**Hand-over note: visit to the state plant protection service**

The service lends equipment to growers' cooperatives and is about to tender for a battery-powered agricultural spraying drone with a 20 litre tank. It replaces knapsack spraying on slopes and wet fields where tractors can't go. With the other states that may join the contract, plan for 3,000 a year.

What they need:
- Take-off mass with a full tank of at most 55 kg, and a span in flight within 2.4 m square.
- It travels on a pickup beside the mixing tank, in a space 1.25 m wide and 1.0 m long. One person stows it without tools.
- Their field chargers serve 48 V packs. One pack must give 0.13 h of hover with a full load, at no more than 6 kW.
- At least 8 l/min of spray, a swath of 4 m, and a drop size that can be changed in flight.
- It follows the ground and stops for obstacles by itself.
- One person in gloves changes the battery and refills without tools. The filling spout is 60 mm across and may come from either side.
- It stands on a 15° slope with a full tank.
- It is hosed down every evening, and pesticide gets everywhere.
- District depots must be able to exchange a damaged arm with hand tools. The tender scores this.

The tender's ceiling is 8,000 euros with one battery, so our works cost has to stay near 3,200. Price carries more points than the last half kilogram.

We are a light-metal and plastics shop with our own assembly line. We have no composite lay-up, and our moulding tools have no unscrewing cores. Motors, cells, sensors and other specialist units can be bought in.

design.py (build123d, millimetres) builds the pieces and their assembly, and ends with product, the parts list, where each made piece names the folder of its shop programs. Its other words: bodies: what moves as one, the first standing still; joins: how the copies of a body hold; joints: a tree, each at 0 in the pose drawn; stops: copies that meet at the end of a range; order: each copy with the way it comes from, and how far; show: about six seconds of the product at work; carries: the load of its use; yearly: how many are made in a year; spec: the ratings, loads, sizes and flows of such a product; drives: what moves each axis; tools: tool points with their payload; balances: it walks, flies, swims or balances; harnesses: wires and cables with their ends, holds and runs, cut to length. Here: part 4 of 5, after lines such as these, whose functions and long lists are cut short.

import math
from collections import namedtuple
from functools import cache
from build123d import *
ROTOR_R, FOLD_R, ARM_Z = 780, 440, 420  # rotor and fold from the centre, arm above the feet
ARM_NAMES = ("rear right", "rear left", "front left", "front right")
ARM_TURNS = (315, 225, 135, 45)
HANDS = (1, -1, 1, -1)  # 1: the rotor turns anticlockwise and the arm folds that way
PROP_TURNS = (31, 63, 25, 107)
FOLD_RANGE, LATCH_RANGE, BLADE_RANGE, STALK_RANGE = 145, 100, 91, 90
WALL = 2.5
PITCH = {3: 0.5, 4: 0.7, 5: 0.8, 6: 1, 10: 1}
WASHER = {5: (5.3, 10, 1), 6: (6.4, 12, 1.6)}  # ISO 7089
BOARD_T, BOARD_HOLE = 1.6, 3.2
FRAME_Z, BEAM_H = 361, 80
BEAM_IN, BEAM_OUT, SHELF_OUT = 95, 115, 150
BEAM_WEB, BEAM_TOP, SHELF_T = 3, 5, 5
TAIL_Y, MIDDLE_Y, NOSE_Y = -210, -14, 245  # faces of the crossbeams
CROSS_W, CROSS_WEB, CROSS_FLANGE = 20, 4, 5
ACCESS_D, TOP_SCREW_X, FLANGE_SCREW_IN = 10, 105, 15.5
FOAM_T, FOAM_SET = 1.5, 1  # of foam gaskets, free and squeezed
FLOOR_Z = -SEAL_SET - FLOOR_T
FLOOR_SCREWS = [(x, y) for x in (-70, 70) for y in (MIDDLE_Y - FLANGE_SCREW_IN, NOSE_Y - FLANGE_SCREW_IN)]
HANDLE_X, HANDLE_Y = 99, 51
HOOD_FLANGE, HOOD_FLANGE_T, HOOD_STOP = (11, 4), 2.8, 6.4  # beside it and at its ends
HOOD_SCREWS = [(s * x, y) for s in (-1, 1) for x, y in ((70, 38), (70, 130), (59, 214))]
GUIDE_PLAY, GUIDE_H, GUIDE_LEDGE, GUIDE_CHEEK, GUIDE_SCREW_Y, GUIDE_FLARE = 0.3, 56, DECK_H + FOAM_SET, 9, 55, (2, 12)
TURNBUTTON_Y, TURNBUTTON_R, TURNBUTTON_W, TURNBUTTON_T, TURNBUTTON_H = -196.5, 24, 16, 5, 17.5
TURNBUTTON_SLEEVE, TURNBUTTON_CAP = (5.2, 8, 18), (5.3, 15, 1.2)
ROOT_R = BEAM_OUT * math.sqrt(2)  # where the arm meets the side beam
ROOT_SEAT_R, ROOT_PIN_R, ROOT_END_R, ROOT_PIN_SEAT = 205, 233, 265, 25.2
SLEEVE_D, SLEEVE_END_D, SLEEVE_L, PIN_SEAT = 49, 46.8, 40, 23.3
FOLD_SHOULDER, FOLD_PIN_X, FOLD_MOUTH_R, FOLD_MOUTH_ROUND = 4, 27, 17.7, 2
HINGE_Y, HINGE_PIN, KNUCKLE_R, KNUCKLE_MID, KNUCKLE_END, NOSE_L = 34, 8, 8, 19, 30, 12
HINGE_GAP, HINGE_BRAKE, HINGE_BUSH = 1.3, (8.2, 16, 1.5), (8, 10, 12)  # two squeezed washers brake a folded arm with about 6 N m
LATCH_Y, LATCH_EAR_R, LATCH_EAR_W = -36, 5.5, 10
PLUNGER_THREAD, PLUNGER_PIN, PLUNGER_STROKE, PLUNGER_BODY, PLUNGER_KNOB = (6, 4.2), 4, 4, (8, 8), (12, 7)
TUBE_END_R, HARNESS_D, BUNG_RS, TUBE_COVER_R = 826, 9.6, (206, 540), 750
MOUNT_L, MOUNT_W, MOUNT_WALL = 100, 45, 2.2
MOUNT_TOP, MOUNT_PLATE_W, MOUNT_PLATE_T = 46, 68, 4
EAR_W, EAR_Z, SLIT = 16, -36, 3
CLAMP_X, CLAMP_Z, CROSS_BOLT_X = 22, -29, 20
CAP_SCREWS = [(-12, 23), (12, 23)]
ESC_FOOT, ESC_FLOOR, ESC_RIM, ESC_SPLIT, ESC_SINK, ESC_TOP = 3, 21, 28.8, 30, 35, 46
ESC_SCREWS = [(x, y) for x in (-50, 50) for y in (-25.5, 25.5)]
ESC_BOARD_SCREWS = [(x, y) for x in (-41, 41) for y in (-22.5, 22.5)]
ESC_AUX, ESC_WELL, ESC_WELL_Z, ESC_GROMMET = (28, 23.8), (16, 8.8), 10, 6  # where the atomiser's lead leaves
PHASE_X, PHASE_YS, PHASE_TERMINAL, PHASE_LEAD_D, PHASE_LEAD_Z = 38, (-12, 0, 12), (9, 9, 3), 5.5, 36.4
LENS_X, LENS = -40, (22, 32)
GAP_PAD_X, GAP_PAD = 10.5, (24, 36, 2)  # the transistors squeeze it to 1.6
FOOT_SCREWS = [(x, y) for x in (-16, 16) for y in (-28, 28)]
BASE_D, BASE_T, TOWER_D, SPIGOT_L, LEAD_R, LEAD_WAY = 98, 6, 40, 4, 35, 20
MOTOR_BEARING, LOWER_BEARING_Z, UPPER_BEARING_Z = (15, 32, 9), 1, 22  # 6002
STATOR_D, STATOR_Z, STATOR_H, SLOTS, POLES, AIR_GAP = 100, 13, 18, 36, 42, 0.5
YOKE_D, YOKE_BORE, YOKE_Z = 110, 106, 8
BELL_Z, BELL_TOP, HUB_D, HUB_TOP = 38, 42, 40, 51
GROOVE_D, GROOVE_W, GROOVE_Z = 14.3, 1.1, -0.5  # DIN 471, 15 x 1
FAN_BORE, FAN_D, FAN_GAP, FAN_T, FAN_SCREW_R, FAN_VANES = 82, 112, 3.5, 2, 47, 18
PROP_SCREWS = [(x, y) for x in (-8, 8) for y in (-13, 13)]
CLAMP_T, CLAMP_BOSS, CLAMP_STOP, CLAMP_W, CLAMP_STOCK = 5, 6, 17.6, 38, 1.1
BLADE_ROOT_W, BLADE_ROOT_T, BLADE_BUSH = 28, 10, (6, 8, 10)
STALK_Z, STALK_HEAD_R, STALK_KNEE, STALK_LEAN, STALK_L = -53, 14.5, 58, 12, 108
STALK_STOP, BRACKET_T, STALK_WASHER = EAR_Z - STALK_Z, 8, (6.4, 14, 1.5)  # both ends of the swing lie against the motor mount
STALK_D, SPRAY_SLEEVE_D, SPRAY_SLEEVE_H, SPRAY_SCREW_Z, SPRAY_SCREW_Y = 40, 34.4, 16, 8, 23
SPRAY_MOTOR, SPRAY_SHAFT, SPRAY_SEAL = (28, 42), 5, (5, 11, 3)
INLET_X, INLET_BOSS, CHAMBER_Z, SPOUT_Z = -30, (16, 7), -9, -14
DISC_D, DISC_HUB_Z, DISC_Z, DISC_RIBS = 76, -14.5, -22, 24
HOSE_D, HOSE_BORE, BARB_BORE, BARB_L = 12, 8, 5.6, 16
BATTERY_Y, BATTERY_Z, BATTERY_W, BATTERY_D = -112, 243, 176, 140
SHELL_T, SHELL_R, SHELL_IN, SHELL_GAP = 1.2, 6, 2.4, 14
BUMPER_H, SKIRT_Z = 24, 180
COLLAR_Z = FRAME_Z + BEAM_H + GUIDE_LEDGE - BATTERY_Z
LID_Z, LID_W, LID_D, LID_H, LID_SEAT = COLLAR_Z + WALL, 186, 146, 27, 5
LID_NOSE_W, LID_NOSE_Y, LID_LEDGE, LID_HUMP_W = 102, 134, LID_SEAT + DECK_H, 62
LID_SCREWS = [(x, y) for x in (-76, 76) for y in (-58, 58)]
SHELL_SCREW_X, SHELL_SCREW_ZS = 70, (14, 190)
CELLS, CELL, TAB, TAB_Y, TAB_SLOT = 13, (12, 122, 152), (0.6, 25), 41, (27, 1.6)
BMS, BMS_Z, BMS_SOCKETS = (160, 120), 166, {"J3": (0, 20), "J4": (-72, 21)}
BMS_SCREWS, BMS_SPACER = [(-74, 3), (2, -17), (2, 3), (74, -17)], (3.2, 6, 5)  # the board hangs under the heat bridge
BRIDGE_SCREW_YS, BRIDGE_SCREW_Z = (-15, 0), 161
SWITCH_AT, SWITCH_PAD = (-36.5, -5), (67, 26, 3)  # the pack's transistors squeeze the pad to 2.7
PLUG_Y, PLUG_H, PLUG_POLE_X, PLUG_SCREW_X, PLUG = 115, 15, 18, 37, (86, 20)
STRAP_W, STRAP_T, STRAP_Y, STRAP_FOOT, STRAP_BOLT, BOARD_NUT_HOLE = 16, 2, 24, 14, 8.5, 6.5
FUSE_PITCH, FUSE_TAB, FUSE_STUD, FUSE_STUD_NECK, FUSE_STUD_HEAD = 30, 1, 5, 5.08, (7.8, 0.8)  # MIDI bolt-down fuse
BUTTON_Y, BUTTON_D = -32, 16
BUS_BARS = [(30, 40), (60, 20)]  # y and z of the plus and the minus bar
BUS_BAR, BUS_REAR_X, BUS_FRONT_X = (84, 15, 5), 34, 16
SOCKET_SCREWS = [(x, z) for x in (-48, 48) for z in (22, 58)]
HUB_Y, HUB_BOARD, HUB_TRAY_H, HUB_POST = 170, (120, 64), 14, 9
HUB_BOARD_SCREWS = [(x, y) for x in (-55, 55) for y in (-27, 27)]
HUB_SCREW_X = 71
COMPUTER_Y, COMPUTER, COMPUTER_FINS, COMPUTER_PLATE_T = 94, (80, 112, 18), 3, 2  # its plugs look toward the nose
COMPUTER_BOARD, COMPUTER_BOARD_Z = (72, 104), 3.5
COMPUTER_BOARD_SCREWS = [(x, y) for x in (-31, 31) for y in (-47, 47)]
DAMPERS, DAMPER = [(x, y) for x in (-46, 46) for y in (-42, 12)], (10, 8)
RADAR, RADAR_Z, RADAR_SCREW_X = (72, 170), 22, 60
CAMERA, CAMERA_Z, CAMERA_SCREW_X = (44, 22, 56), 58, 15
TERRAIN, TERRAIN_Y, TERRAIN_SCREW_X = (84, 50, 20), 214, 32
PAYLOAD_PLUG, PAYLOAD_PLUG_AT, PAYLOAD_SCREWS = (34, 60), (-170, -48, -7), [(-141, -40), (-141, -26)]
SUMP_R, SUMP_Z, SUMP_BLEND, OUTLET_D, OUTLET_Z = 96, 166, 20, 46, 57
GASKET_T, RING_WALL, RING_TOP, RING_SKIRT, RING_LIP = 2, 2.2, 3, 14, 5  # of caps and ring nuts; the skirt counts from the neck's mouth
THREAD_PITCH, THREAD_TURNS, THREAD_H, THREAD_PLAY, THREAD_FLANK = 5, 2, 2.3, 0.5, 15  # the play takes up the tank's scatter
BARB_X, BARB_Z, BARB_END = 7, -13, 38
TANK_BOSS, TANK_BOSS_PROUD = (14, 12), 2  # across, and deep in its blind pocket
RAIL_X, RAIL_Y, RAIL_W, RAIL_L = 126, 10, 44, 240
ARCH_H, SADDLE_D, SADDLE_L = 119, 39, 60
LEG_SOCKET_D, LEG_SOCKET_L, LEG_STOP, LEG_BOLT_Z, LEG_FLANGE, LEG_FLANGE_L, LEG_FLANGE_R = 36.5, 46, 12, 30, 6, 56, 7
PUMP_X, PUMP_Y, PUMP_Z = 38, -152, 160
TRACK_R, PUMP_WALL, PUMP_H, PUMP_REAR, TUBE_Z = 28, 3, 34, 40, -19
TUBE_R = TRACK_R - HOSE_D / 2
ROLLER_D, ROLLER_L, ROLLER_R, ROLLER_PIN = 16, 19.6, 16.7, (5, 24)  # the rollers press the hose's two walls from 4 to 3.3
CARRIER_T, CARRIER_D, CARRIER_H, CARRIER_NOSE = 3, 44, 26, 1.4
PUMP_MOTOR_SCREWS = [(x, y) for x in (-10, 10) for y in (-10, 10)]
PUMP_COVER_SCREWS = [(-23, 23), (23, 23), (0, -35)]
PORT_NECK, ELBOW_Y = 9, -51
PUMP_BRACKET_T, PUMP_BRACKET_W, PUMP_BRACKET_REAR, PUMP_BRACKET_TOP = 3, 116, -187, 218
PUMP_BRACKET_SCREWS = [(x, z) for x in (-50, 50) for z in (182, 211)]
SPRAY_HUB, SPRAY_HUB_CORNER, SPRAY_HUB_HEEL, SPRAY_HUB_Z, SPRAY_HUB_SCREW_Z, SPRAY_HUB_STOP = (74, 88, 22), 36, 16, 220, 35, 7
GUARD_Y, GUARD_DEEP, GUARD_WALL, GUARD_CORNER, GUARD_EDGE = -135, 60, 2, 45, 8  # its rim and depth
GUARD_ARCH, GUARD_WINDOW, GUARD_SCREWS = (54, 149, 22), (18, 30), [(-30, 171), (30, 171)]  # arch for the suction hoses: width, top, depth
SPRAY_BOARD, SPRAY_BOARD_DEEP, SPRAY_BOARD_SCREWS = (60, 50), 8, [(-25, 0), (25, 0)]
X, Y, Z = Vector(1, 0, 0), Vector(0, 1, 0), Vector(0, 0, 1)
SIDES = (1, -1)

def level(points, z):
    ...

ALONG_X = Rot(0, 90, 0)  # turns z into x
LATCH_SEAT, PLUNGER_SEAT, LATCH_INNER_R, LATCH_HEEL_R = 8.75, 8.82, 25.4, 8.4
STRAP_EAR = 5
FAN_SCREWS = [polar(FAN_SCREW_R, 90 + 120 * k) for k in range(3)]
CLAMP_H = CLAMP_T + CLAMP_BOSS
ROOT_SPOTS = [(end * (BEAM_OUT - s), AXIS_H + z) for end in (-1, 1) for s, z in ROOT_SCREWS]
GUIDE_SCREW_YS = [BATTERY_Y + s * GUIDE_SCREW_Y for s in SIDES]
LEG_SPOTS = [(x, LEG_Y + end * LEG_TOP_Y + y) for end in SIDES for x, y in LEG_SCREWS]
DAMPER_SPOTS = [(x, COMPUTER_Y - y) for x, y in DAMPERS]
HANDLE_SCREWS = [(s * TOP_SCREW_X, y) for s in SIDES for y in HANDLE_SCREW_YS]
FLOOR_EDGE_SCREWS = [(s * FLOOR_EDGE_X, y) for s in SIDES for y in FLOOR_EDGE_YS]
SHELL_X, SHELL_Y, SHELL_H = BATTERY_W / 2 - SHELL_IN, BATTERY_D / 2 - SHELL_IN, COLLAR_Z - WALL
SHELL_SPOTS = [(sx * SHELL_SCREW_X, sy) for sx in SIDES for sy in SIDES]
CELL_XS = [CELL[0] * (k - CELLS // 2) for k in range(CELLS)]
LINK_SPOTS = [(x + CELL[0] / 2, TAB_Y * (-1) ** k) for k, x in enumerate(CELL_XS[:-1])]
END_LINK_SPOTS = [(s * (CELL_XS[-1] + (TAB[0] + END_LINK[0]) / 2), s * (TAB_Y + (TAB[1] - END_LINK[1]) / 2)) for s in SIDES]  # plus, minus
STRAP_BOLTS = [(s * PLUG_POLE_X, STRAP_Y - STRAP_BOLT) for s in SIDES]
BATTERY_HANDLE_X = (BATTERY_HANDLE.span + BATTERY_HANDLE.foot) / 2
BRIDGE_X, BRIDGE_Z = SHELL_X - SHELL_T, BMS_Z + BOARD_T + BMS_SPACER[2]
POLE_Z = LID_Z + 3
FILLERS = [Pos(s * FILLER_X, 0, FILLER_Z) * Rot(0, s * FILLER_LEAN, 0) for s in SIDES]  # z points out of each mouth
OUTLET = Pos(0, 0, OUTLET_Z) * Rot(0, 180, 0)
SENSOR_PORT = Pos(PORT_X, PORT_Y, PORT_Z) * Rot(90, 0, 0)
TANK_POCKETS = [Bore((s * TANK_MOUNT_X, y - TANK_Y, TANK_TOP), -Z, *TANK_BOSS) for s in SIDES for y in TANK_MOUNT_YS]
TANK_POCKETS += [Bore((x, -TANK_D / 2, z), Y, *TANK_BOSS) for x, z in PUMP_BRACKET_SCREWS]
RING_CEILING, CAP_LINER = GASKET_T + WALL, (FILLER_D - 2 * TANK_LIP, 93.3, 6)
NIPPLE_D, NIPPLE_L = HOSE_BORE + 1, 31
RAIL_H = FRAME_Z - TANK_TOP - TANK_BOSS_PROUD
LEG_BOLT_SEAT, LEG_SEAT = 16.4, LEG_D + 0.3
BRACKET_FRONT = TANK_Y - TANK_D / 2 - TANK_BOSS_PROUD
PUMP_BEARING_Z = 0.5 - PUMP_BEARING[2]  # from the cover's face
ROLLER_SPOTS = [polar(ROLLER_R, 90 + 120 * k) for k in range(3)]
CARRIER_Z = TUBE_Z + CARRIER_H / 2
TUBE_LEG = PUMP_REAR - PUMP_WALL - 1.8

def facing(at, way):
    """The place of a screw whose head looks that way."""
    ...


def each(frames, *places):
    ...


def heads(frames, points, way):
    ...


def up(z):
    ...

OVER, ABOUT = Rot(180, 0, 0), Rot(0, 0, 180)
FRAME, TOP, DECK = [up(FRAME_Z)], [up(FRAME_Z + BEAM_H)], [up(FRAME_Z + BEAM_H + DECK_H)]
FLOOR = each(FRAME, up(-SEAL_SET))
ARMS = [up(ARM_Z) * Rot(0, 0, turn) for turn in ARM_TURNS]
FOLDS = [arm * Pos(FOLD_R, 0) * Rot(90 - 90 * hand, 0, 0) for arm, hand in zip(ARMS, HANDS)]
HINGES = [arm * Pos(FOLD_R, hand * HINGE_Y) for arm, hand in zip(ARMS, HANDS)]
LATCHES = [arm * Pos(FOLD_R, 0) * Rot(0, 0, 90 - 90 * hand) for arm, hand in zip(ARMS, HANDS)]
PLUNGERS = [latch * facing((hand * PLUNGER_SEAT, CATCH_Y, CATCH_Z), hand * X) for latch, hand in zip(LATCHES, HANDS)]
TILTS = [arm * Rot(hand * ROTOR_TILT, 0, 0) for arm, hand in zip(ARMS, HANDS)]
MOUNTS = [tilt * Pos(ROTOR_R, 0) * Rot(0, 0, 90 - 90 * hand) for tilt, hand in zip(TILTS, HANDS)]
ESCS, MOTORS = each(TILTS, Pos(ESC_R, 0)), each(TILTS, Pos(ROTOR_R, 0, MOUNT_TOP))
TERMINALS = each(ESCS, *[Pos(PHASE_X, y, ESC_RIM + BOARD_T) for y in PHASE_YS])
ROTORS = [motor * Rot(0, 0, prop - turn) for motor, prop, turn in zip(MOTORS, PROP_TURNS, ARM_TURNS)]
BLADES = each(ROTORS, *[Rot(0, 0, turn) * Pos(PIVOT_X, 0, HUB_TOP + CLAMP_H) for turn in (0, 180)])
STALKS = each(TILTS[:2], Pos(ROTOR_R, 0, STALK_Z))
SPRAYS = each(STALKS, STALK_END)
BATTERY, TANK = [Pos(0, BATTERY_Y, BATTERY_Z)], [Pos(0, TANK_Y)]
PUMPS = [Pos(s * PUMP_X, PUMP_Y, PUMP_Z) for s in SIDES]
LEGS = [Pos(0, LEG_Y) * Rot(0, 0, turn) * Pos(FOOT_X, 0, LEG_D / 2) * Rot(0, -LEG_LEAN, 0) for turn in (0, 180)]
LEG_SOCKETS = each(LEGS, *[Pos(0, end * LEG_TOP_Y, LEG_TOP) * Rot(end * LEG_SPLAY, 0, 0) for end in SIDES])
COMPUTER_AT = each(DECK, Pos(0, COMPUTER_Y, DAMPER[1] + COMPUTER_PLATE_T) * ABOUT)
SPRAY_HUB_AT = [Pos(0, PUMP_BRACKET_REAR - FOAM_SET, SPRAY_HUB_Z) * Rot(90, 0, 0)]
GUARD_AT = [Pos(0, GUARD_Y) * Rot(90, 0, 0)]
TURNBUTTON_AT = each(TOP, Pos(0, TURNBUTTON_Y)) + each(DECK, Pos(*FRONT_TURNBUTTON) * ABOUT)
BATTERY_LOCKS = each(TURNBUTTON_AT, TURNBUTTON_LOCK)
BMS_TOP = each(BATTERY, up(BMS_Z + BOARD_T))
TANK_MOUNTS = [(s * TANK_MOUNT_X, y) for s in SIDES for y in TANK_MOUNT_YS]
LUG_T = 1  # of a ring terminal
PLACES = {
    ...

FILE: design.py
    "Floor screw": heads(FRAME, level(FLOOR_SCREWS, FLOOR_Z), -Z),
    "Floor edge screw": heads(FRAME, level(FLOOR_EDGE_SCREWS, FLOOR_Z), -Z),
    "Hood gasket": DECK,
    "Hood": each(DECK, up(FOAM_SET)),
    "Hood screw": heads(DECK, level(HOOD_SCREWS, FOAM_SET + HOOD_FLANGE_T), Z),
    "Carrying handle": each(DECK, Pos(HANDLE_X, HANDLE_Y), Pos(-HANDLE_X, HANDLE_Y) * ABOUT),
    "Handle screw": heads(DECK, level(HANDLE_SCREWS, 4), Z),
    "Battery guide": each(TOP, Pos(BEAM_IN, BATTERY_Y), Pos(-BEAM_IN, BATTERY_Y) * ABOUT),
    "Guide screw": heads(TOP, [(s * TOP_SCREW_X, y, GUIDE_LEDGE) for s in SIDES for y in GUIDE_SCREW_YS], Z),
    "Turnbutton": TURNBUTTON_AT,
    "Turnbutton washer": each(TURNBUTTON_AT, up(TURNBUTTON_H)),
    "Turnbutton sleeve": TURNBUTTON_AT,
    "Turnbutton cap washer": each(TURNBUTTON_AT, up(TURNBUTTON_SLEEVE[2])),
    "Turnbutton screw": each(TURNBUTTON_AT, up(TURNBUTTON_SLEEVE[2] + TURNBUTTON_CAP[2])),
    "Antenna": each(ARMS[2:], Pos(ROOT_PIN_R, 0, ROOT_PIN_SEAT)),
    # arms
    "Arm root": each(ARMS[::2], Pos(ROOT_R, 0)),
    "Arm root mirrored": each(ARMS[1::2], Pos(ROOT_R, 0)),
    "Root screw": [at for s in SIDES for at in heads(FRAME, [(s * (BEAM_OUT - BEAM_WEB), y, z) for y, z in ROOT_SPOTS], -s * X)],
    "Root pin screw": heads(ARMS, [(ROOT_PIN_R, 0, -ROOT_PIN_SEAT)], -Z) + heads(ARMS[:2], [(ROOT_PIN_R, 0, ROOT_PIN_SEAT)], Z),
    "Inner tube": each(ARMS, Pos(ROOT_SEAT_R, 0)),
    "Arm bung": each(ARMS, *[Pos(r, 0) * ALONG_X for r in BUNG_RS]),
    "Outer tube": each(ARMS, Pos(FOLD_R, 0)),
    "Tube cover": each(ARMS, facing((TUBE_COVER_R, 0, 0), -X)),
    "Fold fork": FOLDS,
    "Fold knuckle": FOLDS,
    "Fold screw": each(FOLDS, *[facing((end * FOLD_PIN_X, 0, s * PIN_SEAT), s * Z) for end in SIDES for s in SIDES]),
    "Hinge bush": each(FOLDS, *[facing((0, HINGE_Y, s * KNUCKLE_MID), -s * Z) for s in SIDES]),
    "Friction washer": each(FOLDS, *[facing((0, HINGE_Y, s * (KNUCKLE_MID + HINGE_GAP)), -s * Z) for s in SIDES]),
    "Hinge pin": each(HINGES, up(KNUCKLE_END)),
    "Hinge washer": each(HINGES, up(-KNUCKLE_END) * OVER),
    "Hinge nut": each(HINGES, up(-KNUCKLE_END - WASHER[6][2]) * OVER),
    "Fold latch": LATCHES,
    "Latch washer": each(LATCHES, *[facing((s * LATCH_EAR_W / 2, LATCH_Y, 0), s * X) for s in SIDES]),
    "Latch screw": heads(LATCHES, [(LATCH_SEAT, LATCH_Y, 0)], X),
    "Latch nut": heads(LATCHES, [(-LATCH_SEAT, LATCH_Y, 0)], -X),
    "Plunger body": PLUNGERS + BATTERY_LOCKS,
    "Plunger pin": PLUNGERS + BATTERY_LOCKS,
    "Motor mount": MOUNTS,
    "Rear clamp screw": heads(MOUNTS[:2], [(s * CLAMP_X, -EAR_W / 2 - BRACKET_T, CLAMP_Z) for s in SIDES], -Y),
    "Front clamp screw": heads(MOUNTS[2:], [(s * CLAMP_X, -EAR_W / 2, CLAMP_Z) for s in SIDES], -Y),
    "Cross washer": each(MOUNTS, *[facing((CROSS_BOLT_X, s * MOUNT_W / 2, 0), s * Y) for s in SIDES]),
    "Cross bolt": heads(MOUNTS, [(CROSS_BOLT_X, -MOUNT_W / 2 - WASHER[5][2], 0)], -Y),
    "Cross nut": heads(MOUNTS, [(CROSS_BOLT_X, MOUNT_W / 2 + WASHER[5][2], 0)], Y),
    "End cap": each(TILTS, Pos(ROTOR_R + MOUNT_L / 2, 0)),
    "Cap screw": heads(TILTS, [(ROTOR_R + MOUNT_L / 2 + 2, y, z) for y, z in CAP_SCREWS], X),
    # speed controllers
    "Controller tray": ESCS,
    "Controller gasket": ESCS,
    "Lead grommet": each(ESCS[:2], Pos(*ESC_AUX, ESC_WELL_Z)),
    "Blind grommet": each(ESCS[2:], Pos(*ESC_AUX, ESC_WELL_Z)),
    "Controller lid": ESCS,
    "Controller strap": [esc * Pos(x, 0) * Rot(0, 0, 180 * (x < 0 < hand)) for esc, hand in zip(ESCS, HANDS) for x, _ in ESC_SCREWS[::2]],  # an unused clip faces away from the hose
    "Controller screw": heads(ESCS, level(ESC_SCREWS, -STRAP_EAR - 0.5), -Z),
    "Controller board": each(ESCS, up(ESC_RIM)),
    "Controller board screw": heads(ESCS, level(ESC_BOARD_SCREWS, ESC_RIM + BOARD_T), Z),
    "Phase terminal": TERMINALS,
    "Phase screw": each(TERMINALS, up(PHASE_TERMINAL[2] + LUG_T)),
    "Thermal pad": each(ESCS, Pos(GAP_PAD_X, 0, ESC_SINK - 2)),
    "Lamp lens": each(ESCS, Pos(LENS_X, 0, ESC_TOP)),
    # motors and propellers
    "Motor base": MOTORS,
    "Motor screw": heads(MOTORS, level(FOOT_SCREWS, -MOUNT_PLATE_T), -Z),
    "Motor bearing outer": each(MOTORS, up(LOWER_BEARING_Z), up(UPPER_BEARING_Z)),
    "Motor bearing inner": each(MOTORS, up(LOWER_BEARING_Z), up(UPPER_BEARING_Z)),
    "Bearing cover": each(MOTORS, up(-SPIGOT_L - 0.5)),
    "Lead bush": each(MOTORS, Pos(-LEAD_R, 0, BASE_T)),
    "Stator core": each(MOTORS, up(STATOR_Z)),
    "Stator winding": each(MOTORS, up(STATOR_Z)),
    "Magnet ring": each(ROTORS, up(YOKE_Z)),
    "Rotor bell": ROTORS,
    "Motor shaft": ROTORS,
    "Preload washer": each(ROTORS, up(GROOVE_Z + 1)),
    "Circlip": each(ROTORS, up(GROOVE_Z)),
    "Cooling cover": each(ROTORS, up(BELL_TOP)),
    "Cooling cover screw": heads(ROTORS, level(FAN_SCREWS, BELL_TOP + FAN_GAP + FAN_T), Z),
    "Propeller clamp": each(ROTORS, up(HUB_TOP), up(HUB_TOP + 2 * CLAMP_H) * OVER),
    "Propeller screw": heads(ROTORS, level(PROP_SCREWS, HUB_TOP + 2 * CLAMP_H), Z),
    "Blade CCW": BLADES[0:2] + BLADES[4:6],
    "Blade CW": BLADES[2:4] + BLADES[6:8],
    "Blade bush": each(BLADES, up(-BLADE_ROOT_T / 2)),
    "Blade washer": each(BLADES, up(-CLAMP_BOSS), up(BLADE_ROOT_T / 2)),
    "Blade bolt": each(BLADES, up(CLAMP_H)),
    "Blade nut": each(BLADES, up(-CLAMP_H) * OVER),
    # stalks and atomisers
    "Stalk bracket": each(MOUNTS[:2], Pos(0, -EAR_W / 2, STALK_Z)),
    "Stalk washer": heads(MOUNTS[:2], [(0, EAR_W / 2, STALK_Z)], Y),
    "Hand screw": heads(MOUNTS[:2], [(0, EAR_W / 2 + STALK_WASHER[2], STALK_Z)], Y),
    "Stalk": STALKS,
    "Atomiser head": SPRAYS,
    "Inlet fitting": each(SPRAYS, Pos(INLET_X, 0, INLET_BOSS[1])),
    "Atomiser screw": each(SPRAYS, *[facing((0, s * SPRAY_SCREW_Y, SPRAY_SCREW_Z), s * Y) for s in SIDES]),
    "Spout plate": each(SPRAYS, up(CHAMBER_Z)),
    "Shaft seal": each(SPRAYS, up(-SPRAY_SEAL[2])),
    "Atomiser motor": SPRAYS,
    "Atomiser shaft": SPRAYS,
    "Spray disc": each(SPRAYS, up(DISC_Z)),
    "Disc screw": each(SPRAYS, up(DISC_Z) * OVER),
    # battery
    "Battery base": BATTERY,
    "Battery shell": each(BATTERY, Location(), ABOUT),
    "Battery spine": each(BATTERY, *[turn * Pos(0, SHELL_Y, WALL) for turn in (Location(), ABOUT)]),
    "Shell screw": each(BATTERY, *[facing((x, s * (BATTERY_D / 2 - 0.1), z), s * Y) for z in SHELL_SCREW_ZS for x, s in SHELL_SPOTS]),
    "Shell nut": each(each(BATTERY, Location(), ABOUT), *[facing((SHELL_SCREW_X, s * (SHELL_Y - SHELL_T), z), -s * Y) for z in SHELL_SCREW_ZS for s in SIDES]),
    "Cell": each(BATTERY, *[Pos(x, 0, WALL) * Rot(0, 0, 180 * k) for k, x in enumerate(CELL_XS)]),
    "Cell pad": each(BATTERY, *[turn * Pos(CELL[0] * CELLS / 2, 0, WALL + CELL[2] / 2) * ALONG_X for turn in (Location(), ABOUT)]),
    "Battery board": each(BATTERY, up(BMS_Z)),
    "Cell link": each(BMS_TOP, *[Pos(*at) for at in LINK_SPOTS]),
    "End link": each(BMS_TOP, *[Pos(*at) for at in END_LINK_SPOTS]),
    "Board nut": heads(BATTERY, level(STRAP_BOLTS, BMS_Z), -Z),
    "Board spacer": heads(BMS_TOP, BMS_SCREWS, Z),
    "Battery board screw": heads(BATTERY, level(BMS_SCREWS, BMS_Z), -Z),
    "Switch pad": each(BATTERY, Pos(*SWITCH_AT, BRIDGE_Z)),
    "Heat bridge": each(BATTERY, up(BRIDGE_Z)),
    "Bridge screw": each(BATTERY, *[facing((s * SHELL_X, y, BRIDGE_SCREW_Z), s * X) for s in SIDES for y in BRIDGE_SCREW_YS]),
    "Strap foot screw": heads(BMS_TOP, level(STRAP_BOLTS, STRAP_T), Z),
    "Battery collar": each(BATTERY, up(COLLAR_Z)),
    "Battery plug": each(BATTERY, Pos(0, PLUG_Y, COLLAR_Z)),
    "Plug screw": heads(BATTERY, [(s * PLUG_SCREW_X, PLUG_Y, LID_Z + LID_LEDGE) for s in SIDES], Z),
    "Battery strap": each(BATTERY, Pos(-PLUG_POLE_X, STRAP_Y, BMS_Z + BOARD_T)),
    "Fuse strap": each(BATTERY, Pos(PLUG_POLE_X, STRAP_Y, BMS_Z + BOARD_T)),
    "Fuse stud": each(BATTERY, Pos(PLUG_POLE_X, PLUG_Y - FUSE_PITCH, POLE_Z - STRAP_T)),
    "Pack fuse": each(BATTERY, Pos(PLUG_POLE_X, PLUG_Y - FUSE_PITCH / 2, POLE_Z)),
    "Fuse nut": each(BATTERY, Pos(PLUG_POLE_X, PLUG_Y - FUSE_PITCH, POLE_Z + FUSE_TAB)),
    "Strap screw": heads(BATTERY, [(PLUG_POLE_X, PLUG_Y, POLE_Z + FUSE_TAB), (-PLUG_POLE_X, PLUG_Y, POLE_Z + STRAP_T)], Z),
    "Battery lid": each(BATTERY, up(LID_Z)),
    "Lid screw": heads(BATTERY, level(LID_SCREWS, LID_Z + LID_SEAT), Z),
    "Power button": each(BATTERY, Pos(0, BUTTON_Y, LID_Z + LID_H)),
    "Battery handle": each(BATTERY, up(LID_Z + LID_H) * Rot(0, 0, 90)),
    "Battery handle screw": heads(BATTERY, [(s * BATTERY_HANDLE_X, 0, LID_Z + LID_H + 4) for s in SIDES], Z),
    # electronics
    "Battery socket": FRAME,
    "Socket screw": heads(FRAME, [(x, MIDDLE_Y + 4, z) for x, z in SOCKET_SCREWS], Y),
    "Bus bar": each(FRAME, *[Pos(0, y, z) for y, z in BUS_BARS]),
    "Bus screw": heads(FRAME, [(0, y, z + BUS_BAR[2]) for y, z in BUS_BARS], Z),
    "Terminal screw": heads(FRAME, [(x, y, z + BUS_BAR[2] + LUG_T) for x in (BUS_REAR_X, -BUS_REAR_X, -BUS_FRONT_X, BUS_FRONT_X) for y, z in BUS_BARS], Z),
    "Hub tray": each(FLOOR, Pos(0, HUB_Y)),
    "Hub screw": heads(FLOOR, [(s * HUB_SCREW_X, HUB_Y, 2) for s in SIDES], Z),
    "Hub board": each(FLOOR, Pos(0, HUB_Y, HUB_POST)),
    "Hub board screw": heads(each(FLOOR, Pos(0, HUB_Y)), level(HUB_BOARD_SCREWS, HUB_POST + BOARD_T), Z),
    "Damper": each(DECK, *[Pos(*at) for at in DAMPER_SPOTS]),
    "Computer plate": each(COMPUTER_AT, up(-COMPUTER_PLATE_T)),
    "Computer case": COMPUTER_AT,
    "Computer screw": heads(COMPUTER_AT, level(DAMPERS, 3), Z),
    "Computer board": each(COMPUTER_AT, up(COMPUTER_BOARD_Z)),
    "Computer board screw": heads(COMPUTER_AT, level(COMPUTER_BOARD_SCREWS, COMPUTER_BOARD_Z), -Z),
    "Obstacle radar": each(FRAME, Pos(0, NOSE_Y, RADAR_Z)),
    "Camera": each(FRAME, Pos(0, NOSE_Y, CAMERA_Z)),
    "Sensor screw": heads(FRAME, [(s * x, NOSE_Y - CROSS_WEB, z) for x, z in ((RADAR_SCREW_X, RADAR_Z), (CAMERA_SCREW_X, CAMERA_Z)) for s in SIDES], -Y),
    "Terrain radar": each(FRAME, Pos(0, TERRAIN_Y, FLOOR_Z)),
    "Terrain screw": heads(FLOOR, [(s * TERRAIN_SCREW_X, TERRAIN_Y) for s in SIDES], Z),
    "Payload connector": each(FRAME, Pos(PAYLOAD_PLUG_AT)),
    "Connector screw": heads(FRAME, level(PAYLOAD_SCREWS, SHELF_T + 3), Z),
    # tank and legs
    "Tank": TANK,
    "Tank rail": [Pos(RAIL_X, RAIL_Y, FRAME_Z - RAIL_H), Pos(-RAIL_X, RAIL_Y, FRAME_Z - RAIL_H) * ABOUT],
    "Tank boss": each(TANK, *[facing(pocket.at, -pocket.along) for pocket in TANK_POCKETS]),
    "Tank screw": heads(FRAME, level(TANK_MOUNTS, SHELF_T), Z),
    "Filler cap": each(TANK, *FILLERS),
    "Filler gasket": each(TANK, *FILLERS),
    "Vent plug": each(each(TANK, *FILLERS), up(RING_CEILING + RING_TOP)),
    "Sensor gasket": each(TANK, SENSOR_PORT),
    "Level sensor": each(TANK, SENSOR_PORT * up(GASKET_T)),
    "Sensor ring": each(TANK, SENSOR_PORT),
    "Strainer": each(TANK, up(OUTLET_Z)),
    "Outlet bowl": each(TANK, up(OUTLET_Z)),
    "Outlet nut": each(TANK, OUTLET),
    "Hose spigot": heads(TANK, [(s * BARB_X, NIPPLE_L - BARB_END, OUTLET_Z + BARB_Z) for s in SIDES], -Y),
    "Leg": LEGS,
    "Tank saddle": each(LEGS, up(ARCH_H)),
    "Leg socket": LEG_SOCKETS[::2],
    "Leg socket mirrored": LEG_SOCKETS[1::2],
    "Leg bolt": heads(LEG_SOCKETS, [(LEG_BOLT_SEAT, 0, -LEG_BOLT_Z)], X),
    "Leg nut": heads(LEG_SOCKETS, [(-LEG_BOLT_SEAT, 0, -LEG_BOLT_Z)], -X),
    "Leg screw": heads(FRAME, [(s * x, y, -LEG_FLANGE) for s in SIDES for x, y in LEG_SPOTS], -Z),
    # pumps
    "Pump bracket": [Pos(0, PUMP_Y, PUMP_Z)],
    "Bracket screw": [facing((x, BRACKET_FRONT - PUMP_BRACKET_T, z), -Y) for x, z in PUMP_BRACKET_SCREWS],
    "Pump motor": each(PUMPS, up(PUMP_BRACKET_T)),
    "Pump shaft": PUMPS,
    "Pump case": PUMPS,
    "Pump motor screw": heads(PUMPS, level(PUMP_MOTOR_SCREWS, -PUMP_WALL), -Z),
    "Roller carrier": each(PUMPS, up(CARRIER_Z) * Rot(0, 180, 0), up(CARRIER_Z - CARRIER_H)),
    "Roller pin": each(PUMPS, *[Pos(x, y, TUBE_Z - ROLLER_PIN[1] / 2) for x, y in ROLLER_SPOTS]),
    "Pump roller": each(PUMPS, *[Pos(x, y, TUBE_Z - ROLLER_L / 2) for x, y in ROLLER_SPOTS]),
    "Pump tube": each(PUMPS, up(TUBE_Z)),
    "Pump elbow": [pump * Pos(s * port * TUBE_R, ELBOW_Y, TUBE_Z) * Rot(0, 90 - 90 * port, 0) for pump, s in zip(PUMPS, SIDES) for port in (-1, 1)],
    "Hose clamp": each(PUMPS, *[Pos(s * TUBE_R, 1 - TUBE_LEG, TUBE_Z) for s in SIDES]),
    "Pump bearing outer": each(PUMPS, up(PUMP_BEARING_Z - PUMP_H)),
    "Pump bearing inner": each(PUMPS, up(PUMP_BEARING_Z - PUMP_H)),
    "Pump cover": each(PUMPS, up(-PUMP_H)),
    "Pump cover screw": heads(PUMPS, level(PUMP_COVER_SCREWS, -PUMP_H - WALL), -Z),
    "Spray hub cover": SPRAY_HUB_AT,
    "Spray hub gasket": each(SPRAY_HUB_AT, up(-FOAM_SET)),
    "Spray hub screw": heads(SPRAY_HUB_AT, [(0, s * SPRAY_HUB_SCREW_Z, 2) for s in SIDES], Z),
    "Spray board": each(SPRAY_HUB_AT, up(SPRAY_BOARD_DEEP) * Rot(0, 180, 0)),
    "Spray board screw": heads(SPRAY_HUB_AT, level(SPRAY_BOARD_SCREWS, SPRAY_BOARD_DEEP - BOARD_T), -Z),
    "Pump guard": GUARD_AT,
    "Guard screw": heads(GUARD_AT, level(GUARD_SCREWS, GUARD_DEEP), Z),
}

# Machine screws without a lock nut carry a locking patch, which their names leave out
SCREWS = {
    "Beam screw": "ISO7380 M5x14", "Panel screw": "ISO7380 M4x8", "Deck screw": "ISO7380 M4x8", "Floor screw": "ISO7380 M4x8", "Hood screw": "ISO7380 M3x8",
    "Handle screw": "ISO7380 M5x12", "Guide screw": "ISO7380 M4x8", "Turnbutton screw": "ISO7380 M5x30", "Root screw": "ISO7380 M5x10",
    "Root pin screw": "ISO7380 M5x8", "Fold screw": "ISO7380 M3x6", "Latch screw": "ISO7380 M4x25", "Rear clamp screw": "ISO4762 M5x25",
    "Front clamp screw": "ISO4762 M5x16", "Cross bolt": "ISO7380 M5x55", "Cap screw": "TAPPING 4.2x13", "Controller screw": "ISO4762 M3x40",
    "Controller board screw": "TAPPING 2.9x6.5", "Phase screw": "ISO7380 M4x6", "Motor screw": "ISO4762 M5x10", "Cooling cover screw": "ISO7380 M3x10", "Propeller screw": "ISO4762 M4x30",
    "Atomiser screw": "ISO7380 M3x10", "Disc screw": "ISO7380 M3x8", "Shell screw": "ISO7380 M3x6", "Plug screw": "ISO7380 M4x16",
    "Battery board screw": "ISO7380 M3x10", "Bridge screw": "ISO7380 M3x5", "Strap foot screw": "ISO7380 M5x8",
    "Strap screw": "ISO7380 M5x10", "Lid screw": "TAPPING 3.5x16", "Battery handle screw": "TAPPING 4.2x16", "Socket screw": "ISO7380 M4x8", "Bus screw": "ISO7380 M5x12",
    "Terminal screw": "ISO7380 M5x6", "Hub screw": "ISO7380 M3x6", "Hub board screw": "TAPPING 2.9x8", "Computer screw": "ISO7380 M3x8",
    "Computer board screw": "ISO7380 M3x6", "Sensor screw": "ISO7380 M4x10", "Terrain screw": "ISO7380 M4x10", "Connector screw": "ISO7380 M4x8",
    "Tank screw": "ISO7380 M5x50", "Leg bolt": "ISO7380 M5x40", "Leg screw": "ISO4762 M5x12", "Bracket screw": "ISO7380 M5x12", "Pump motor screw": "ISO7380 M3x10",
    "Pump cover screw": "TAPPING 3.5x13", "Spray hub screw": "ISO7380 M3x6", "Spray board screw": "TAPPING 2.9x8", "Guard screw": "ISO7380 M3x12", "Floor edge screw": "ISO7380 M3x6",
}


# The product

def made(name, material, finish, **more):
    return {name: {"folder": name.lower().replace(" ", "_"), "material": material, "finish": finish, **more}}


def bought(name, what, material, finish, grams, **more):
    return {name: {"bought": what, "material": material, "finish": finish, "grams": grams, **more}}


def thread(d, at, way, length, male=False):
    return {"male": male, "d": d, "pitch": PITCH[d], "from": list(Vector(at)), "to": list(Vector(at) + Vector(way) * length)}


def point(place, *at):
    return [round(v, 3) for v in (place * Pos(*at or (0, 0, 0))).position]


def direction(place, way):
    return [round(v, 5) for v in (place * Pos(way)).position - place.position]


def copies(*names):
    return [f"{name}-{k + 1}" for name in names for k in range(len(PLACES[name]))]


def share(k, count, *names):
    """The copies that belong to one of several like units."""
    return [copy for name in names for n in [len(PLACES[name]) // count] for copy in copies(name)[k * n:(k + 1) * n]]


def place_of(copy):
    name, _, number = copy.rpartition("-")
    return PLACES[name][int(number) - 1]


ALU, SHEET, CAST, NYLON, BLEND = "aluminium 6061-T6", "aluminium 5052-H32", "aluminium A380", "PA6-GF30", "PC-ABS"
ANODISED, POWDER, BLACK, DARK, RED, WHITE = "black anodised", "#1f2226 paint", "#191b1e plastic", "#2b323b plastic", "#c8142d plastic", "#eceeee plastic"
MOTOR_SET = "frameless outrunner motor set 100 x 18, 36 slots, 42 poles, 85 KV, 48 V, 1500 W, 3500 W peak"
SPRAY_UNIT = "sealed brushless motor 28 x 42 with driver, 48 V 100 W, 16000 rpm"
PUMP_UNIT = "sealed brushless planetary gear motor 36 mm with driver and Hall sensors, 5.2:1, 48 V 75 W, 900 rpm, 0.6 N m"
PLUNGER_UNIT = "index plunger M6 with pull knob, tapered pin 4, stroke 4, spring 5 to 12 N"

PIECES = {
    **made("Side beam right", ALU, ANODISED), **made("Side beam left", ALU, ANODISED),
    **made("Tail crossbeam", ALU, ANODISED), **made("Middle crossbeam", ALU, ANODISED), **made("Nose crossbeam", ALU, ANODISED),
    **made("Beam plug", BLEND, BLACK), **made("Tail panel", BLEND, DARK), **made("Hood", BLEND, DARK),
    **made("Deck", SHEET, ANODISED), **made("Floor", SHEET, ANODISED),
    **made("Carrying handle", NYLON, BLACK), **made("Battery guide", NYLON, BLACK), **made("Turnbutton", CAST, POWDER),
    **made("Arm root", CAST, POWDER), **made("Arm root mirrored", CAST, POWDER),
    **made("Inner tube", ALU, ANODISED), **made("Outer tube", ALU, ANODISED), **made("Arm bung", "rubber EPDM", "black rubber"),
    **made("Fold fork", ALU, ANODISED), **made("Fold knuckle", ALU, ANODISED), **made("Fold latch", CAST, "#c8142d paint"),
    **made("Motor mount", ALU, ANODISED), **made("End cap", BLEND, RED),

    **made("Controller tray", NYLON, BLACK), **made("Controller strap", NYLON, BLACK), **made("Controller lid", CAST, POWDER),
    **made("Lamp lens", "PC", "#d5f5e0 plastic"), **made("Controller board", "FR4", "green"), **made("Controller gasket", "rubber EPDM", "black rubber"),
    **made("Motor base", ALU, ANODISED), **made("Rotor bell", ALU, ANODISED), **made("Motor shaft", "stainless steel 303", "stainless steel"),
    **made("Cooling cover", NYLON, BLACK), **made("Propeller clamp", ALU, ANODISED),
    **made("Blade CCW", "PBT-GF30", "#5a6472 plastic"), **made("Blade CW", "PBT-GF30", "#5a6472 plastic"),
    **made("Stalk bracket", CAST, POWDER), **made("Stalk", NYLON, BLACK), **made("Atomiser head", NYLON, BLACK),
    **made("Spout plate", NYLON, BLACK), **made("Spray disc", "acetal (POM)", WHITE),
    **made("Battery base", "PC-ABS V0", BLACK), **made("Battery collar", "PC-ABS V0", BLACK), **made("Battery lid", "PC-ABS V0", "#a9b3b8 plastic"),
    **made("Battery shell", SHEET, "#8fa0aa anodised"), **made("Battery spine", "PVC", BLACK), **made("Battery handle", NYLON, "#56606a plastic"),
    **made("Cell pad", "foam", "black foam"), **made("Battery board", "FR4", "green"), **made("Battery strap", "copper", "tin"),
    **made("Fuse strap", "copper", "tin"), **made("Bus bar", "copper", "tin"), **made("Hub tray", "PC-ABS V0", BLACK), **made("Hub board", "FR4", "green"),
    **made("Cell link", "copper", "tin"), **made("End link", "copper", "tin"), **made("Heat bridge", SHEET, ANODISED), **made("Deck gasket", "foam", "black foam"),
    **made("Computer plate", SHEET, "aluminium"), **made("Computer case", CAST, "aluminium"), **made("Computer board", "FR4", "green"),
    **made("Tank", "HDPE", WHITE), **made("Filler cap", "PP", BLACK), **made("Sensor ring", "PP", BLACK), **made("Outlet bowl", "PP", BLACK),
    **made("Outlet nut", "PP", BLACK), **made("Tank rail", NYLON, BLACK), **made("Leg", ALU, POWDER),
    **made("Leg socket", CAST, POWDER), **made("Leg socket mirrored", CAST, POWDER),
    **made("Pump bracket", SHEET, ANODISED), **made("Pump case", NYLON, BLACK), **made("Pump cover", NYLON, BLACK),
    **made("Roller carrier", NYLON, BLACK), **made("Pump roller", "acetal (POM)", WHITE),
    **made("Spray hub cover", BLEND, "#628684 plastic"), **made("Spray board", "FR4", "green"), **made("Spray hub gasket", "foam", "black foam"),
    **made("Pump guard", "PP", BLACK), **made("Deck seal", "foam", "black foam"), **made("Floor seal", "foam", "black foam"), **made("Hood gasket", "foam", "black foam"),
    **bought("Stator core", MOTOR_SET, "electrical steel", "steel", 400),
    **bought("Stator winding", MOTOR_SET, "copper", "copper", 170),
    **bought("Magnet ring", MOTOR_SET, "steel and neodymium", ANODISED, 240),
    **bought("Atomiser motor", SPRAY_UNIT, "stainless steel", "stainless steel", 94),
    **bought("Atomiser shaft", SPRAY_UNIT, "stainless steel", "stainless steel", 9, threads=[thread(3, (0, 0, DISC_Z + 1.5), Z, 8.5)]),
    **bought("Pump motor", PUMP_UNIT, "aluminium", ANODISED, 230, threads=[thread(3, at, Z, 7) for at in PUMP_MOTOR_SCREWS]),
    **bought("Pump shaft", PUMP_UNIT, "stainless steel", "stainless steel", 23),
    **bought("Cell", "lithium polymer pouch cell 3.7 V 20 Ah 15 C, 12 x 122 x 152", "lithium cell", "aluminium", 420),
    **bought("Battery plug", "blade battery plug 60 V 180 A, 350 A for 10 s, with tapered pilots and signal contacts", "PBT and copper", BLACK, 70,
             threads=[thread(5, (s * PLUG_POLE_X, 0, WALL + 3), -Z, 11) for s in SIDES] + [thread(4, (s * PLUG_SCREW_X, 0, 0), -Z, 10) for s in SIDES]),
    **bought("Battery socket", "potted floating blade socket 60 V 180 A, 350 A for 10 s, IP67 unmated, with bus terminals and an auxiliary outlet fused at 6.3 A", "PBT and copper", BLACK, 180,
             threads=[thread(5, (0, y, z), -Z, 11) for y, z in BUS_BARS]),
    **bought("Pack fuse", "bolt-down MIDI fuse 58 V 200 A, M5 holes 30 apart", "copper and nylon", "tin", 6),
    **bought("Power button", "sealed snap-in push button 16 mm, IP67, 24 V 0.1 A", "nylon", BLACK, 6),
    **bought("Antenna", "combination antenna: RTK helix over a 915 MHz and 5.8 GHz monopole, M5 stud, two leads", "ASA", BLACK, 26, threads=[thread(5, (0, 0, 0), -Z, 8, True)]),
    **bought("Obstacle radar", "scanning obstacle radar 24 GHz, 12 V 6 W, CAN, IP67", "ASA", BLACK, 380, threads=[thread(4, (s * RADAR_SCREW_X, 0, 0), Y, 10) for s in SIDES]),
    **bought("Terrain radar", "radar altimeter 24 GHz, 12 V 1.5 W, CAN, IP67", "ASA", BLACK, 80, threads=[thread(4, (s * TERRAIN_SCREW_X, 0, 0), -Z, 11) for s in SIDES]),
    **bought("Camera", "pilot camera with fill lamp, H.265 encoder and 5.8 GHz video transmitter, 10 Mbit/s, 5 V 4 W, set up by USB, IP67", "aluminium", ANODISED, 70,
             threads=[thread(4, (s * CAMERA_SCREW_X, 0, 0), Y, 10) for s in SIDES]),
    **bought("Payload connector", "bayonet cable coupling with foot, 4 poles, 60 V 15 A, IP67", "nylon", BLACK, 55),
    **bought("Level sensor", "hydrostatic level sensor with flange and a weighted pressure probe on a vented lead, 0 to 400 mm of water, 12 V 0.2 W, CAN", "PP", "#cfd2cc plastic", 65),
    **bought("Vent plug", "umbrella breather plug for a 12 mm hole, lets in 20 l/min at 10 mbar", "rubber EPDM", "black rubber", 1.5),
    **bought("Strainer", "thimble strainer, 50 mesh, with soft FKM flange 40", "rubber FKM", "black rubber", 6),
    **bought("Filler gasket", "cap liner 93.3 x 80 x 6, closed-cell EPDM foam", "foam", "black foam", 1),
    **bought("Sensor gasket", "flat gasket 64 x 52 x 3, closed-cell EPDM foam", "foam", "black foam", 0.7),
    **bought("Tank boss", "spin-weld tank boss 14 x 14, HDPE, with a moulded-in blind stainless nut M5", "HDPE", WHITE, 5,
             threads=[thread(5, (0, 0, TANK_BOSS_PROUD), -Z, TANK_BOSS[1])]),
    **bought("Tank saddle", "half-round rubber profile 28 x 39, 60 long", "rubber EPDM", "black rubber", 20),
    **bought("Pump tube", "peristaltic pump hose 8 x 12, silicone", "silicone", "#eee6c8 plastic", 10, tube=HOSE_D),
    **bought("Hose spigot", "weld-in hose nipple for 8 mm hose, PP", "PP", WHITE, 1.1),
    **bought("Pump elbow", "elbow with a collared barb for 8 mm hose and a push-in socket for 10 mm tube, 10 bar, PP", "PP", BLACK, 4),
    **bought("Thermal pad", "thermal gap pad 24 x 36 x 2, 3 W/mK", "silicone", "grey rubber", 3),
    **bought("Switch pad", "thermal gap pad 67 x 26 x 3, 3 W/mK", "silicone", "grey rubber", 10),
    **bought("Board spacer", "spacer sleeve 3.2 x 6 x 5", "nylon", WHITE, 0.12),
    **bought("Board nut", "solder-in board nut M5 for a 6.5 hole", "brass", "tin", 1.4, threads=[thread(5, (0, 0, 3), -Z, 4.4)]),
    **bought("Fuse stud", "press-in bus bar stud M5 x 12 with head and ribbed neck", "phosphor bronze", "tin", 2.4, threads=[thread(5, (0, 0, STRAP_T), Z, 10, True)]),
    **bought("Shaft seal", "rotary shaft seal 5 x 11 x 3, FKM", "rubber FKM", "black rubber", 0.6),
    **bought("Damper", "silicone vibration mount 10 x 8, M3 stud and thread", "silicone", "black rubber", 2,
             threads=[thread(3, (0, 0, 0), -Z, 5, True), thread(3, (0, 0, DAMPER[1]), -Z, 4)]),
    **bought("Deck grommet", "rubber grommet for a 25 mm hole, 25 x 19, 1.5 mm panel", "rubber", "black rubber", 2.8, flexible=True),
    **bought("Beam grommet", "split oval sealing grommet for a 30 x 14 slot and 5.7 mm cable, 3 mm panel", "rubber", "black rubber", 3, flexible=True),
    **bought("Access plug", "flush blanking plug for a 10 mm hole, 3 mm panel", "rubber EPDM", "black rubber", 0.2),
    **bought("Deck stop", "shim ring 5 x 10 x 0.5, DIN 988", "stainless steel", "stainless steel", 0.23),
    **bought("Lead bush", "rubber cable bush for a 20 mm hole, 20 x 18, 10 long", "rubber", "black rubber", 1, flexible=True),
    **bought("Hinge bush", "wrapped composite bush 8 x 10 x 12", "mild steel strip with sintered bronze and PTFE lining", "tin-plated steel", 2.5),
    **bought("Blade bush", "wrapped composite bush 6 x 8 x 10", "mild steel strip with sintered bronze and PTFE lining", "tin-plated steel", 1.6),
    **bought("Blade bolt", "propeller bolt M6 x 30, 12.9, button head, plain shank 6 x 21", "alloy steel 12.9", "blackened steel", 7, threads=[thread(6, (0, 0, -21), -Z, 9, True)]),
    **bought("Hinge pin", "shoulder screw 8 x 60, M6, ISO 7379, 12.9", "alloy steel 12.9", "blackened steel", 31, threads=[thread(6, (0, 0, -2 * KNUCKLE_END - 2.6), -Z, 8.4, True)]),
    **bought("Friction washer", "polyurethane washer 8.2 x 16 x 1.5, 90 Shore A", "TPU", "black rubber", 0.3),
    **bought("Plunger body", PLUNGER_UNIT, "stainless steel", "blackened steel", 3, threads=[thread(PLUNGER_THREAD[0], (0, 0, 0), -Z, PLUNGER_THREAD[1], True)]),
    **bought("Plunger pin", PLUNGER_UNIT, "stainless steel", "blackened steel", 5),
    **bought("Blade washer", "ptfe washer 6.2 x 24 x 1", "PTFE", WHITE, 0.9),
    **bought("Circlip", "shaft circlip DIN 471 15 x 1, groove 14.3 x 1.1", "spring steel", "blackened spring steel", 0.7, flexible=True),
    **bought("Preload washer", "wave washer 15.2 x 20 x 0.5", "spring steel", "blackened spring steel", 0.4),
    **bought("Latch washer", "light wave spring washer 4.3 x 9, free height 1.1, 80 N at 0.5", "spring steel", "blackened spring steel", 0.1),
    **bought("Turnbutton washer", "light wave spring washer 8.4 x 14, free height 1.4, 80 N at 0.5", "spring steel", "blackened spring steel", 0.3),
    **bought("Turnbutton sleeve", "spacer sleeve 5.2 x 8 x 18", "stainless steel", "stainless steel", 4),
    **bought("Turnbutton cap washer", "large washer 5.3 x 15 x 1.2, DIN 9021", "stainless steel", "stainless steel", 1.4),
    **bought("Bearing cover", "sealing end cover 32 x 5, NBR", "rubber NBR", "black rubber", 4),
    **bought("Tube cover", "sealing end cover 37 x 7, NBR", "rubber NBR", "black rubber", 5),
    **bought("Lead grommet", "rubber sealing grommet for a 6 mm hole and 4.3 mm cable, 2 mm panel", "rubber", "black rubber", 0.1, flexible=True),
    **bought("Blind grommet", "blind rubber grommet for a 6 mm hole, 2 mm panel", "rubber", "black rubber", 0.2, flexible=True),
    **bought("Phase terminal", "solder-in power terminal M4 with through thread, 4 pins, 85 A", "brass", "tin", 1.9, threads=[thread(4, (0, 0, PHASE_TERMINAL[2]), -Z, PHASE_TERMINAL[2])]),
    **bought("Inlet fitting", "push-in fitting M10 x 1 with O-ring, for 10 mm tube, 10 bar", "PP", BLACK, 3, threads=[thread(10, (0, 0, 0), -Z, INLET_BOSS[1], True)]),
    **bought("Hose clamp", "stepless ear clamp 13.3, 5 wide, closed to 11", "stainless steel", "stainless steel", 0.9, flexible=True),
    **bought("Stalk washer", "conical spring washer 6.4 x 14 x 1.5, DIN 6796", "spring steel", "blackened spring steel", 1.4),
    **bought("Hand screw", "star grip thumb screw M6 x 25, head 26", "nylon and stainless steel", BLACK, 16, threads=[thread(6, (0, 0, 0), -Z, 25, True)]),
    "Motor bearing outer": {"bought": "BEARING 6002"}, "Motor bearing inner": {"bought": "BEARING 6002"},
    "Pump bearing outer": {"bought": "BEARING 688"}, "Pump bearing inner": {"bought": "BEARING 688"},
    **{name: {"bought": what, "material": "stainless steel", "finish": "stainless steel"} for name, what in {
        **SCREWS, "Roller pin": "ISO2338 5x24", "Deck nut": "CLINCH M3", "Floor nut": "CLINCH M3", "Shell nut": "CLINCH M3", "Fuse nut": "ISO7040 M5",
        "Hinge washer": "ISO7089 M6", "Cross washer": "ISO7089 M5", "Hinge nut": "ISO7040 M6",
        "Latch nut": "ISO10511 M4", "Cross nut": "ISO7040 M5", "Leg nut": "ISO7040 M5", "Blade nut": "ISO7040 M6"}.items()},
}

ROOTS = ["Arm root-1", "Arm root mirrored-1", "Arm root-2", "Arm root mirrored-2"]
BLADE_COPIES = [*share(0, 2, "Blade CCW", "Blade CW"), *share(1, 2, "Blade CCW", "Blade CW")]
BODIES, JOINS, JOINTS, STOPS, DRIVES = {"frame": ["Side beam right-1"]}, [], [], [], []


def join(how, first, *others):
    JOINS.extend([first, other, how] for other in others)


def hinge(name, on, moves, members, at, axis, **more):
    BODIES[moves] = members
    JOINTS.append({"name": name, "type": "hinge", "on": on, "moves": moves, "at": at, "axis": axis, **more})


def lock(name, on, n):
    """An index plunger: its spring keeps the pin home until the knob is pulled."""
    body, pin = f"Plunger body-{n}", f"Plunger pin-{n}"
    BODIES[f"{name} pin"] = [pin]
    JOINTS.append({"name": name, "type": "slide", "on": on, "moves": f"{name} pin", "at": point(place_of(pin)), "axis": direction(place_of(pin), Z),
                   "range": [0, PLUNGER_STROKE], "holds_by": [body, pin]})


def drive(joint, fixed, moving, rated, peak, rpm):
    DRIVES.append({"joint": joint, "by": [fixed, moving], "rated": rated, "peak": peak, "speed": 6 * rpm, "brake": False})


# Before an arm folds, every rotor is turned across its arm and its blades are laid back along it.
# The rear arms fold first, with their stalks raised; the front arms then lie outside them, at 115 degrees.
# To open a latch, its plunger is pulled first. The friction washers keep an arm where it is folded to.
STOWED = {f"{where} rotor": hand * ((270 - prop + turn) % 360 - 180) for where, hand, prop, turn in zip(ARM_NAMES, HANDS, PROP_TURNS, ARM_TURNS)}
STOWED |= {f"{where} blade pivot {b}": 90 * s for where in ARM_NAMES for b, s in enumerate(SIDES, 1)}

for k, where in enumerate(ARM_NAMES):
    n, arm, rotor, released = k + 1, f"{where} arm", f"{where} rotor", {f"{where} lock": PLUNGER_STROKE}
    hinge(f"{where} latch", "frame", f"{where} lever", [*share(k, 4, "Fold latch", "Latch screw", "Latch nut"), f"Plunger body-{n}"], point(LATCHES[k], 0, LATCH_Y), direction(LATCHES[k], X),
          range=[0, LATCH_RANGE], holds_by=[f"Latch washer-{2 * n}", f"Fold latch-{n}"], after=released)
    lock(f"{where} lock", f"{where} lever", n)
    hinge(f"{where} fold", "frame", arm,
          share(k, 4, "Fold knuckle", "Hinge bush", "Outer tube", "Motor mount", "Cross washer", "Cross bolt", "Cross nut", "End cap", "Cap screw", "Controller tray", "Controller lid",
                "Controller strap", "Controller screw", "Controller board", "Controller board screw", "Thermal pad", "Lamp lens", "Motor base", "Motor screw",
                "Controller gasket", "Phase terminal", "Phase screw", "Tube cover", "Motor bearing outer", "Bearing cover", "Lead bush", "Stator core", "Stator winding")
          + share(k, 4, "Fold screw")[:2] + [f"Arm bung-{2 * n}"]
          + (share(k, 2, "Rear clamp screw", "Lead grommet", "Stalk bracket", "Stalk washer", "Hand screw") if k < 2 else share(k - 2, 2, "Front clamp screw", "Blind grommet")),
          point(FOLDS[k], 0, HINGE_Y), direction(FOLDS[k], Z), range=[0, FOLD_RANGE], holds_by=[f"Friction washer-{2 * n}", f"Fold knuckle-{n}"],
          after=STOWED | released | {f"{where} latch": LATCH_RANGE} | ({f"{where.split()[1]} stalk pivot": STALK_RANGE} if k < 2 else {}))
    STOPS += [{"joint": f"{where} fold", "at": at, "between": [f"Fold knuckle-{n}", f"Fold fork-{n}"]} for at in (0, FOLD_RANGE)]
    STOPS += [{"joint": f"{where} latch", "at": at, "between": [f"Fold latch-{n}", f"Fold fork-{n}"]} for at in (0, LATCH_RANGE)]
    hinge(rotor, arm, f"{where} hub",
          share(k, 4, "Rotor bell", "Motor shaft", "Magnet ring", "Motor bearing inner", "Preload washer", "Circlip", "Cooling cover", "Cooling cover screw",
                "Propeller clamp", "Propeller screw", "Blade washer", "Blade bolt", "Blade nut"), point(MOTORS[k], 0, 0, STATOR_Z), direction(MOTORS[k], HANDS[k] * Z))
    drive(rotor, f"Stator core-{n}", f"Magnet ring-{n}", 6, 11, 2900)
    for b in (2 * k, 2 * k + 1):
        hinge(f"{where} blade pivot {b % 2 + 1}", f"{where} hub", f"{where} blade {b % 2 + 1}", [BLADE_COPIES[b], f"Blade bush-{b + 1}"], point(BLADES[b]), direction(BLADES[b], Z),
              range=[-BLADE_RANGE, BLADE_RANGE], holds_by=[f"Blade washer-{2 * b + 1}", BLADE_COPIES[b]])
        join("press", BLADE_COPIES[b], f"Blade bush-{b + 1}")  # a wrapped bush is oversize as sold; the washers shut it in
    join("glue", f"Inner tube-{n}", ROOTS[k], f"Fold fork-{n}")
    join("press", f"Inner tube-{n}", f"Arm bung-{2 * n - 1}")
    join("press", f"Outer tube-{n}", f"Arm bung-{2 * n}", f"Tube cover-{n}")
    join("glue", f"Outer tube-{n}", f"Fold knuckle-{n}")
    join("press", f"Fold knuckle-{n}", *share(k, 4, "Hinge bush"))
    join("clamp", f"Motor mount-{n}", f"Outer tube-{n}")
    JOINS += [[strap, f"Outer tube-{n}", "clamp"] for strap in share(k, 4, "Controller strap")]
    join("glue", f"Outer tube-{n}", f"Controller tray-{n}")  # its collar is bedded in silicone sealant
    join("solder", f"Controller board-{n}", *share(k, 4, "Phase terminal"))
    join("glue", f"Controller lid-{n}", f"Lamp lens-{n}", f"Thermal pad-{n}")  # the pad clings by its own tack
    join("press", f"Motor base-{n}", *share(k, 4, "Motor bearing outer", "Bearing cover", "Lead bush"))  # the rings also have retaining compound
    join("glue", f"Motor base-{n}", f"Stator core-{n}")
    join("glue", f"Rotor bell-{n}", f"Magnet ring-{n}")
    join("press", f"Motor shaft-{n}", *share(k, 4, "Rotor bell", "Motor bearing inner"))  # the rings are a push fit, held by bell and circlip

for k, side in enumerate(("right", "left")):
    n = k + 1
    hinge(f"{side} stalk pivot", f"rear {side} arm", f"{side} stalk", share(k, 2, "Stalk", "Atomiser head", "Inlet fitting", "Atomiser screw", "Spout plate", "Shaft seal", "Atomiser motor"),
          point(STALKS[k]), direction(STALKS[k], Y), range=[0, STALK_RANGE], holds_by=[f"Stalk washer-{n}", f"Stalk-{n}"])
    STOPS += [{"joint": f"{side} stalk pivot", "at": at, "between": [f"Stalk-{n}", f"Motor mount-{n}"]} for at in (0, STALK_RANGE)]
    hinge(f"{side} atomiser", f"{side} stalk", f"{side} disc", share(k, 2, "Atomiser shaft", "Spray disc", "Disc screw"), point(SPRAYS[k]), direction(SPRAYS[k], -Z))
    drive(f"{side} atomiser", f"Atomiser motor-{n}", f"Atomiser shaft-{n}", 0.06, 0.12, 16000)  # fine drops to 1.5 l/min; at 5 l/min it is run at 4800 rpm, for coarse ones
    join("weld", f"Atomiser head-{n}", f"Spout plate-{n}")  # ultrasonic
    join("press", f"Atomiser head-{n}", f"Shaft seal-{n}")
    hinge(f"{side} pump", "frame", f"{side} pump rotor", share(k, 2, "Pump shaft", "Roller carrier", "Roller pin", "Pump bearing inner"),
          point(PUMPS[k], 0, 0, TUBE_Z), [0, 0, -SIDES[k]])
    drive(f"{side} pump", f"Pump motor-{n}", f"Pump shaft-{n}", 0.6, 1.2, 900)
    for r, roller in enumerate(share(k, 2, "Pump roller"), 1):
        hinge(f"{side} roller pin {r}", f"{side} pump rotor", f"{side} roller {r}", [roller], point(place_of(roller), 0, 0, ROLLER_L / 2), [0, 0, 1])
    join("press", f"Pump cover-{n}", f"Pump bearing outer-{n}")
    join("press", f"Pump tube-{n}", *share(k, 2, "Pump elbow"))
    JOINS += [[clamp, f"Pump tube-{n}", "crimp"] for clamp in share(k, 2, "Hose clamp")]
    join("glue", f"Leg-{n}", f"Tank saddle-{n}")
    join("press", f"Filler cap-{n}", f"Vent plug-{n}")
    join("press", f"Filler cap-{n}", f"Filler gasket-{n}")
    join("weld", "Outlet bowl-1", f"Hose spigot-{n}")
    join("glue", f"Side beam {side}-1", *share(k, 2, "Beam plug"))
    join("press", f"Side beam {side}-1", *share(k, 2, "Access plug"))
    join("glue", f"Battery spine-{n}", *copies("Battery shell"))

CLOSURES = [(f"{side} filler", share(k, 2, "Filler cap", "Vent plug", "Filler gasket"), [f"Filler gasket-{k + 1}", "Tank-1"]) for k, side in enumerate(("right", "left"))]
for name, members, seal in [*CLOSURES, ("sensor port", ["Sensor ring-1"], ["Sensor ring-1", "Level sensor-1"])]:
    BODIES[f"{name} cap"], mouth = members, place_of(members[0])
    JOINTS.append({"name": name, "type": "screw", "on": "frame", "moves": f"{name} cap", "at": point(mouth), "axis": direction(mouth, Z), "pitch": THREAD_PITCH,
                   "range": [0, 360 * (THREAD_TURNS + 1)], "comes_out": True, "holds_by": seal})
    STOPS.append({"joint": name, "at": 0, "between": seal})

for n, (name, at) in enumerate(zip(("battery", "front battery"), TURNBUTTON_AT), 1):
    hinge(f"{name} latch", "frame", f"turnbutton {n}", [f"Turnbutton-{n}", f"Plunger body-{len(PLUNGERS) + n}"], point(at, 0, 0, TURNBUTTON_H / 2), [0, 0, 1],
          holds_by=[f"Turnbutton washer-{n}", f"Turnbutton-{n}"], after={f"{name} lock": PLUNGER_STROKE})
    lock(f"{name} lock", f"turnbutton {n}", len(PLUNGERS) + n)
BODIES["battery"] = copies("Battery base", "Battery shell", "Battery spine", "Shell screw", "Cell", "Cell pad", "Battery board", "Battery collar", "Battery plug", "Plug screw",
                           "Shell nut", "Cell link", "End link", "Board nut", "Board spacer", "Battery board screw", "Switch pad", "Heat bridge", "Bridge screw", "Strap foot screw",
                           "Battery strap", "Fuse strap", "Fuse stud", "Pack fuse", "Fuse nut", "Strap screw", "Battery lid", "Lid screw", "Power button", "Battery handle", "Battery handle screw")
JOINTS.append({"name": "battery slide", "type": "slide", "on": "frame", "moves": "battery", "at": point(BATTERY[0], 0, 0, SKIRT_Z), "axis": [0, 0, 1],
               "range": [0, 215], "comes_out": True, "holds_by": "hand",
               "after": {"battery lock": PLUNGER_STROKE, "front battery lock": PLUNGER_STROKE, "battery latch": 180, "front battery latch": 180}})
STOPS.append({"joint": "battery slide", "at": 0, "between": ["Battery collar-1", "Battery guide-1"]})
JOINS += [[a, b, "glue"] for a, b in zip(["Cell pad-2", *copies("Cell")], [*copies("Cell"), "Cell pad-1"])]  # double-sided tape
join("glue", "Battery base-1", *copies("Cell"))
join("solder", "Battery board-1", *copies("Cell link", "End link", "Board nut"))
LINKS = ["End link-2", *copies("Cell link"), "End link-1"]
for k, cell in enumerate(copies("Cell")):
    join("solder", cell, *LINKS[k:k + 2])  # the tabs are nickel-clad
for k, shell in enumerate(copies("Battery shell")):
    join("press", shell, *share(k, 2, "Shell nut"))
join("glue", "Heat bridge-1", "Switch pad-1")  # by its own tack
join("glue", "Deck-1", "Deck gasket-1", "Hood gasket-1")  # the foam is self-adhesive
join("glue", "Floor-1", "Floor seal-1")
join("press", "Fuse strap-1", "Fuse stud-1")
join("press", "Deck-1", *copies("Deck nut"))
join("press", "Floor-1", *copies("Floor nut"))
join("snap", "Battery lid-1", "Power button-1")
join("weld", "Tank-1", *copies("Tank boss"))


def put(names, way=Z, travel=40):
    """One step for each copy, which comes from a direction of its own frame."""
    return [{"put": [copy], "from": direction(place_of(copy), way), "travel": travel} for copy in names]
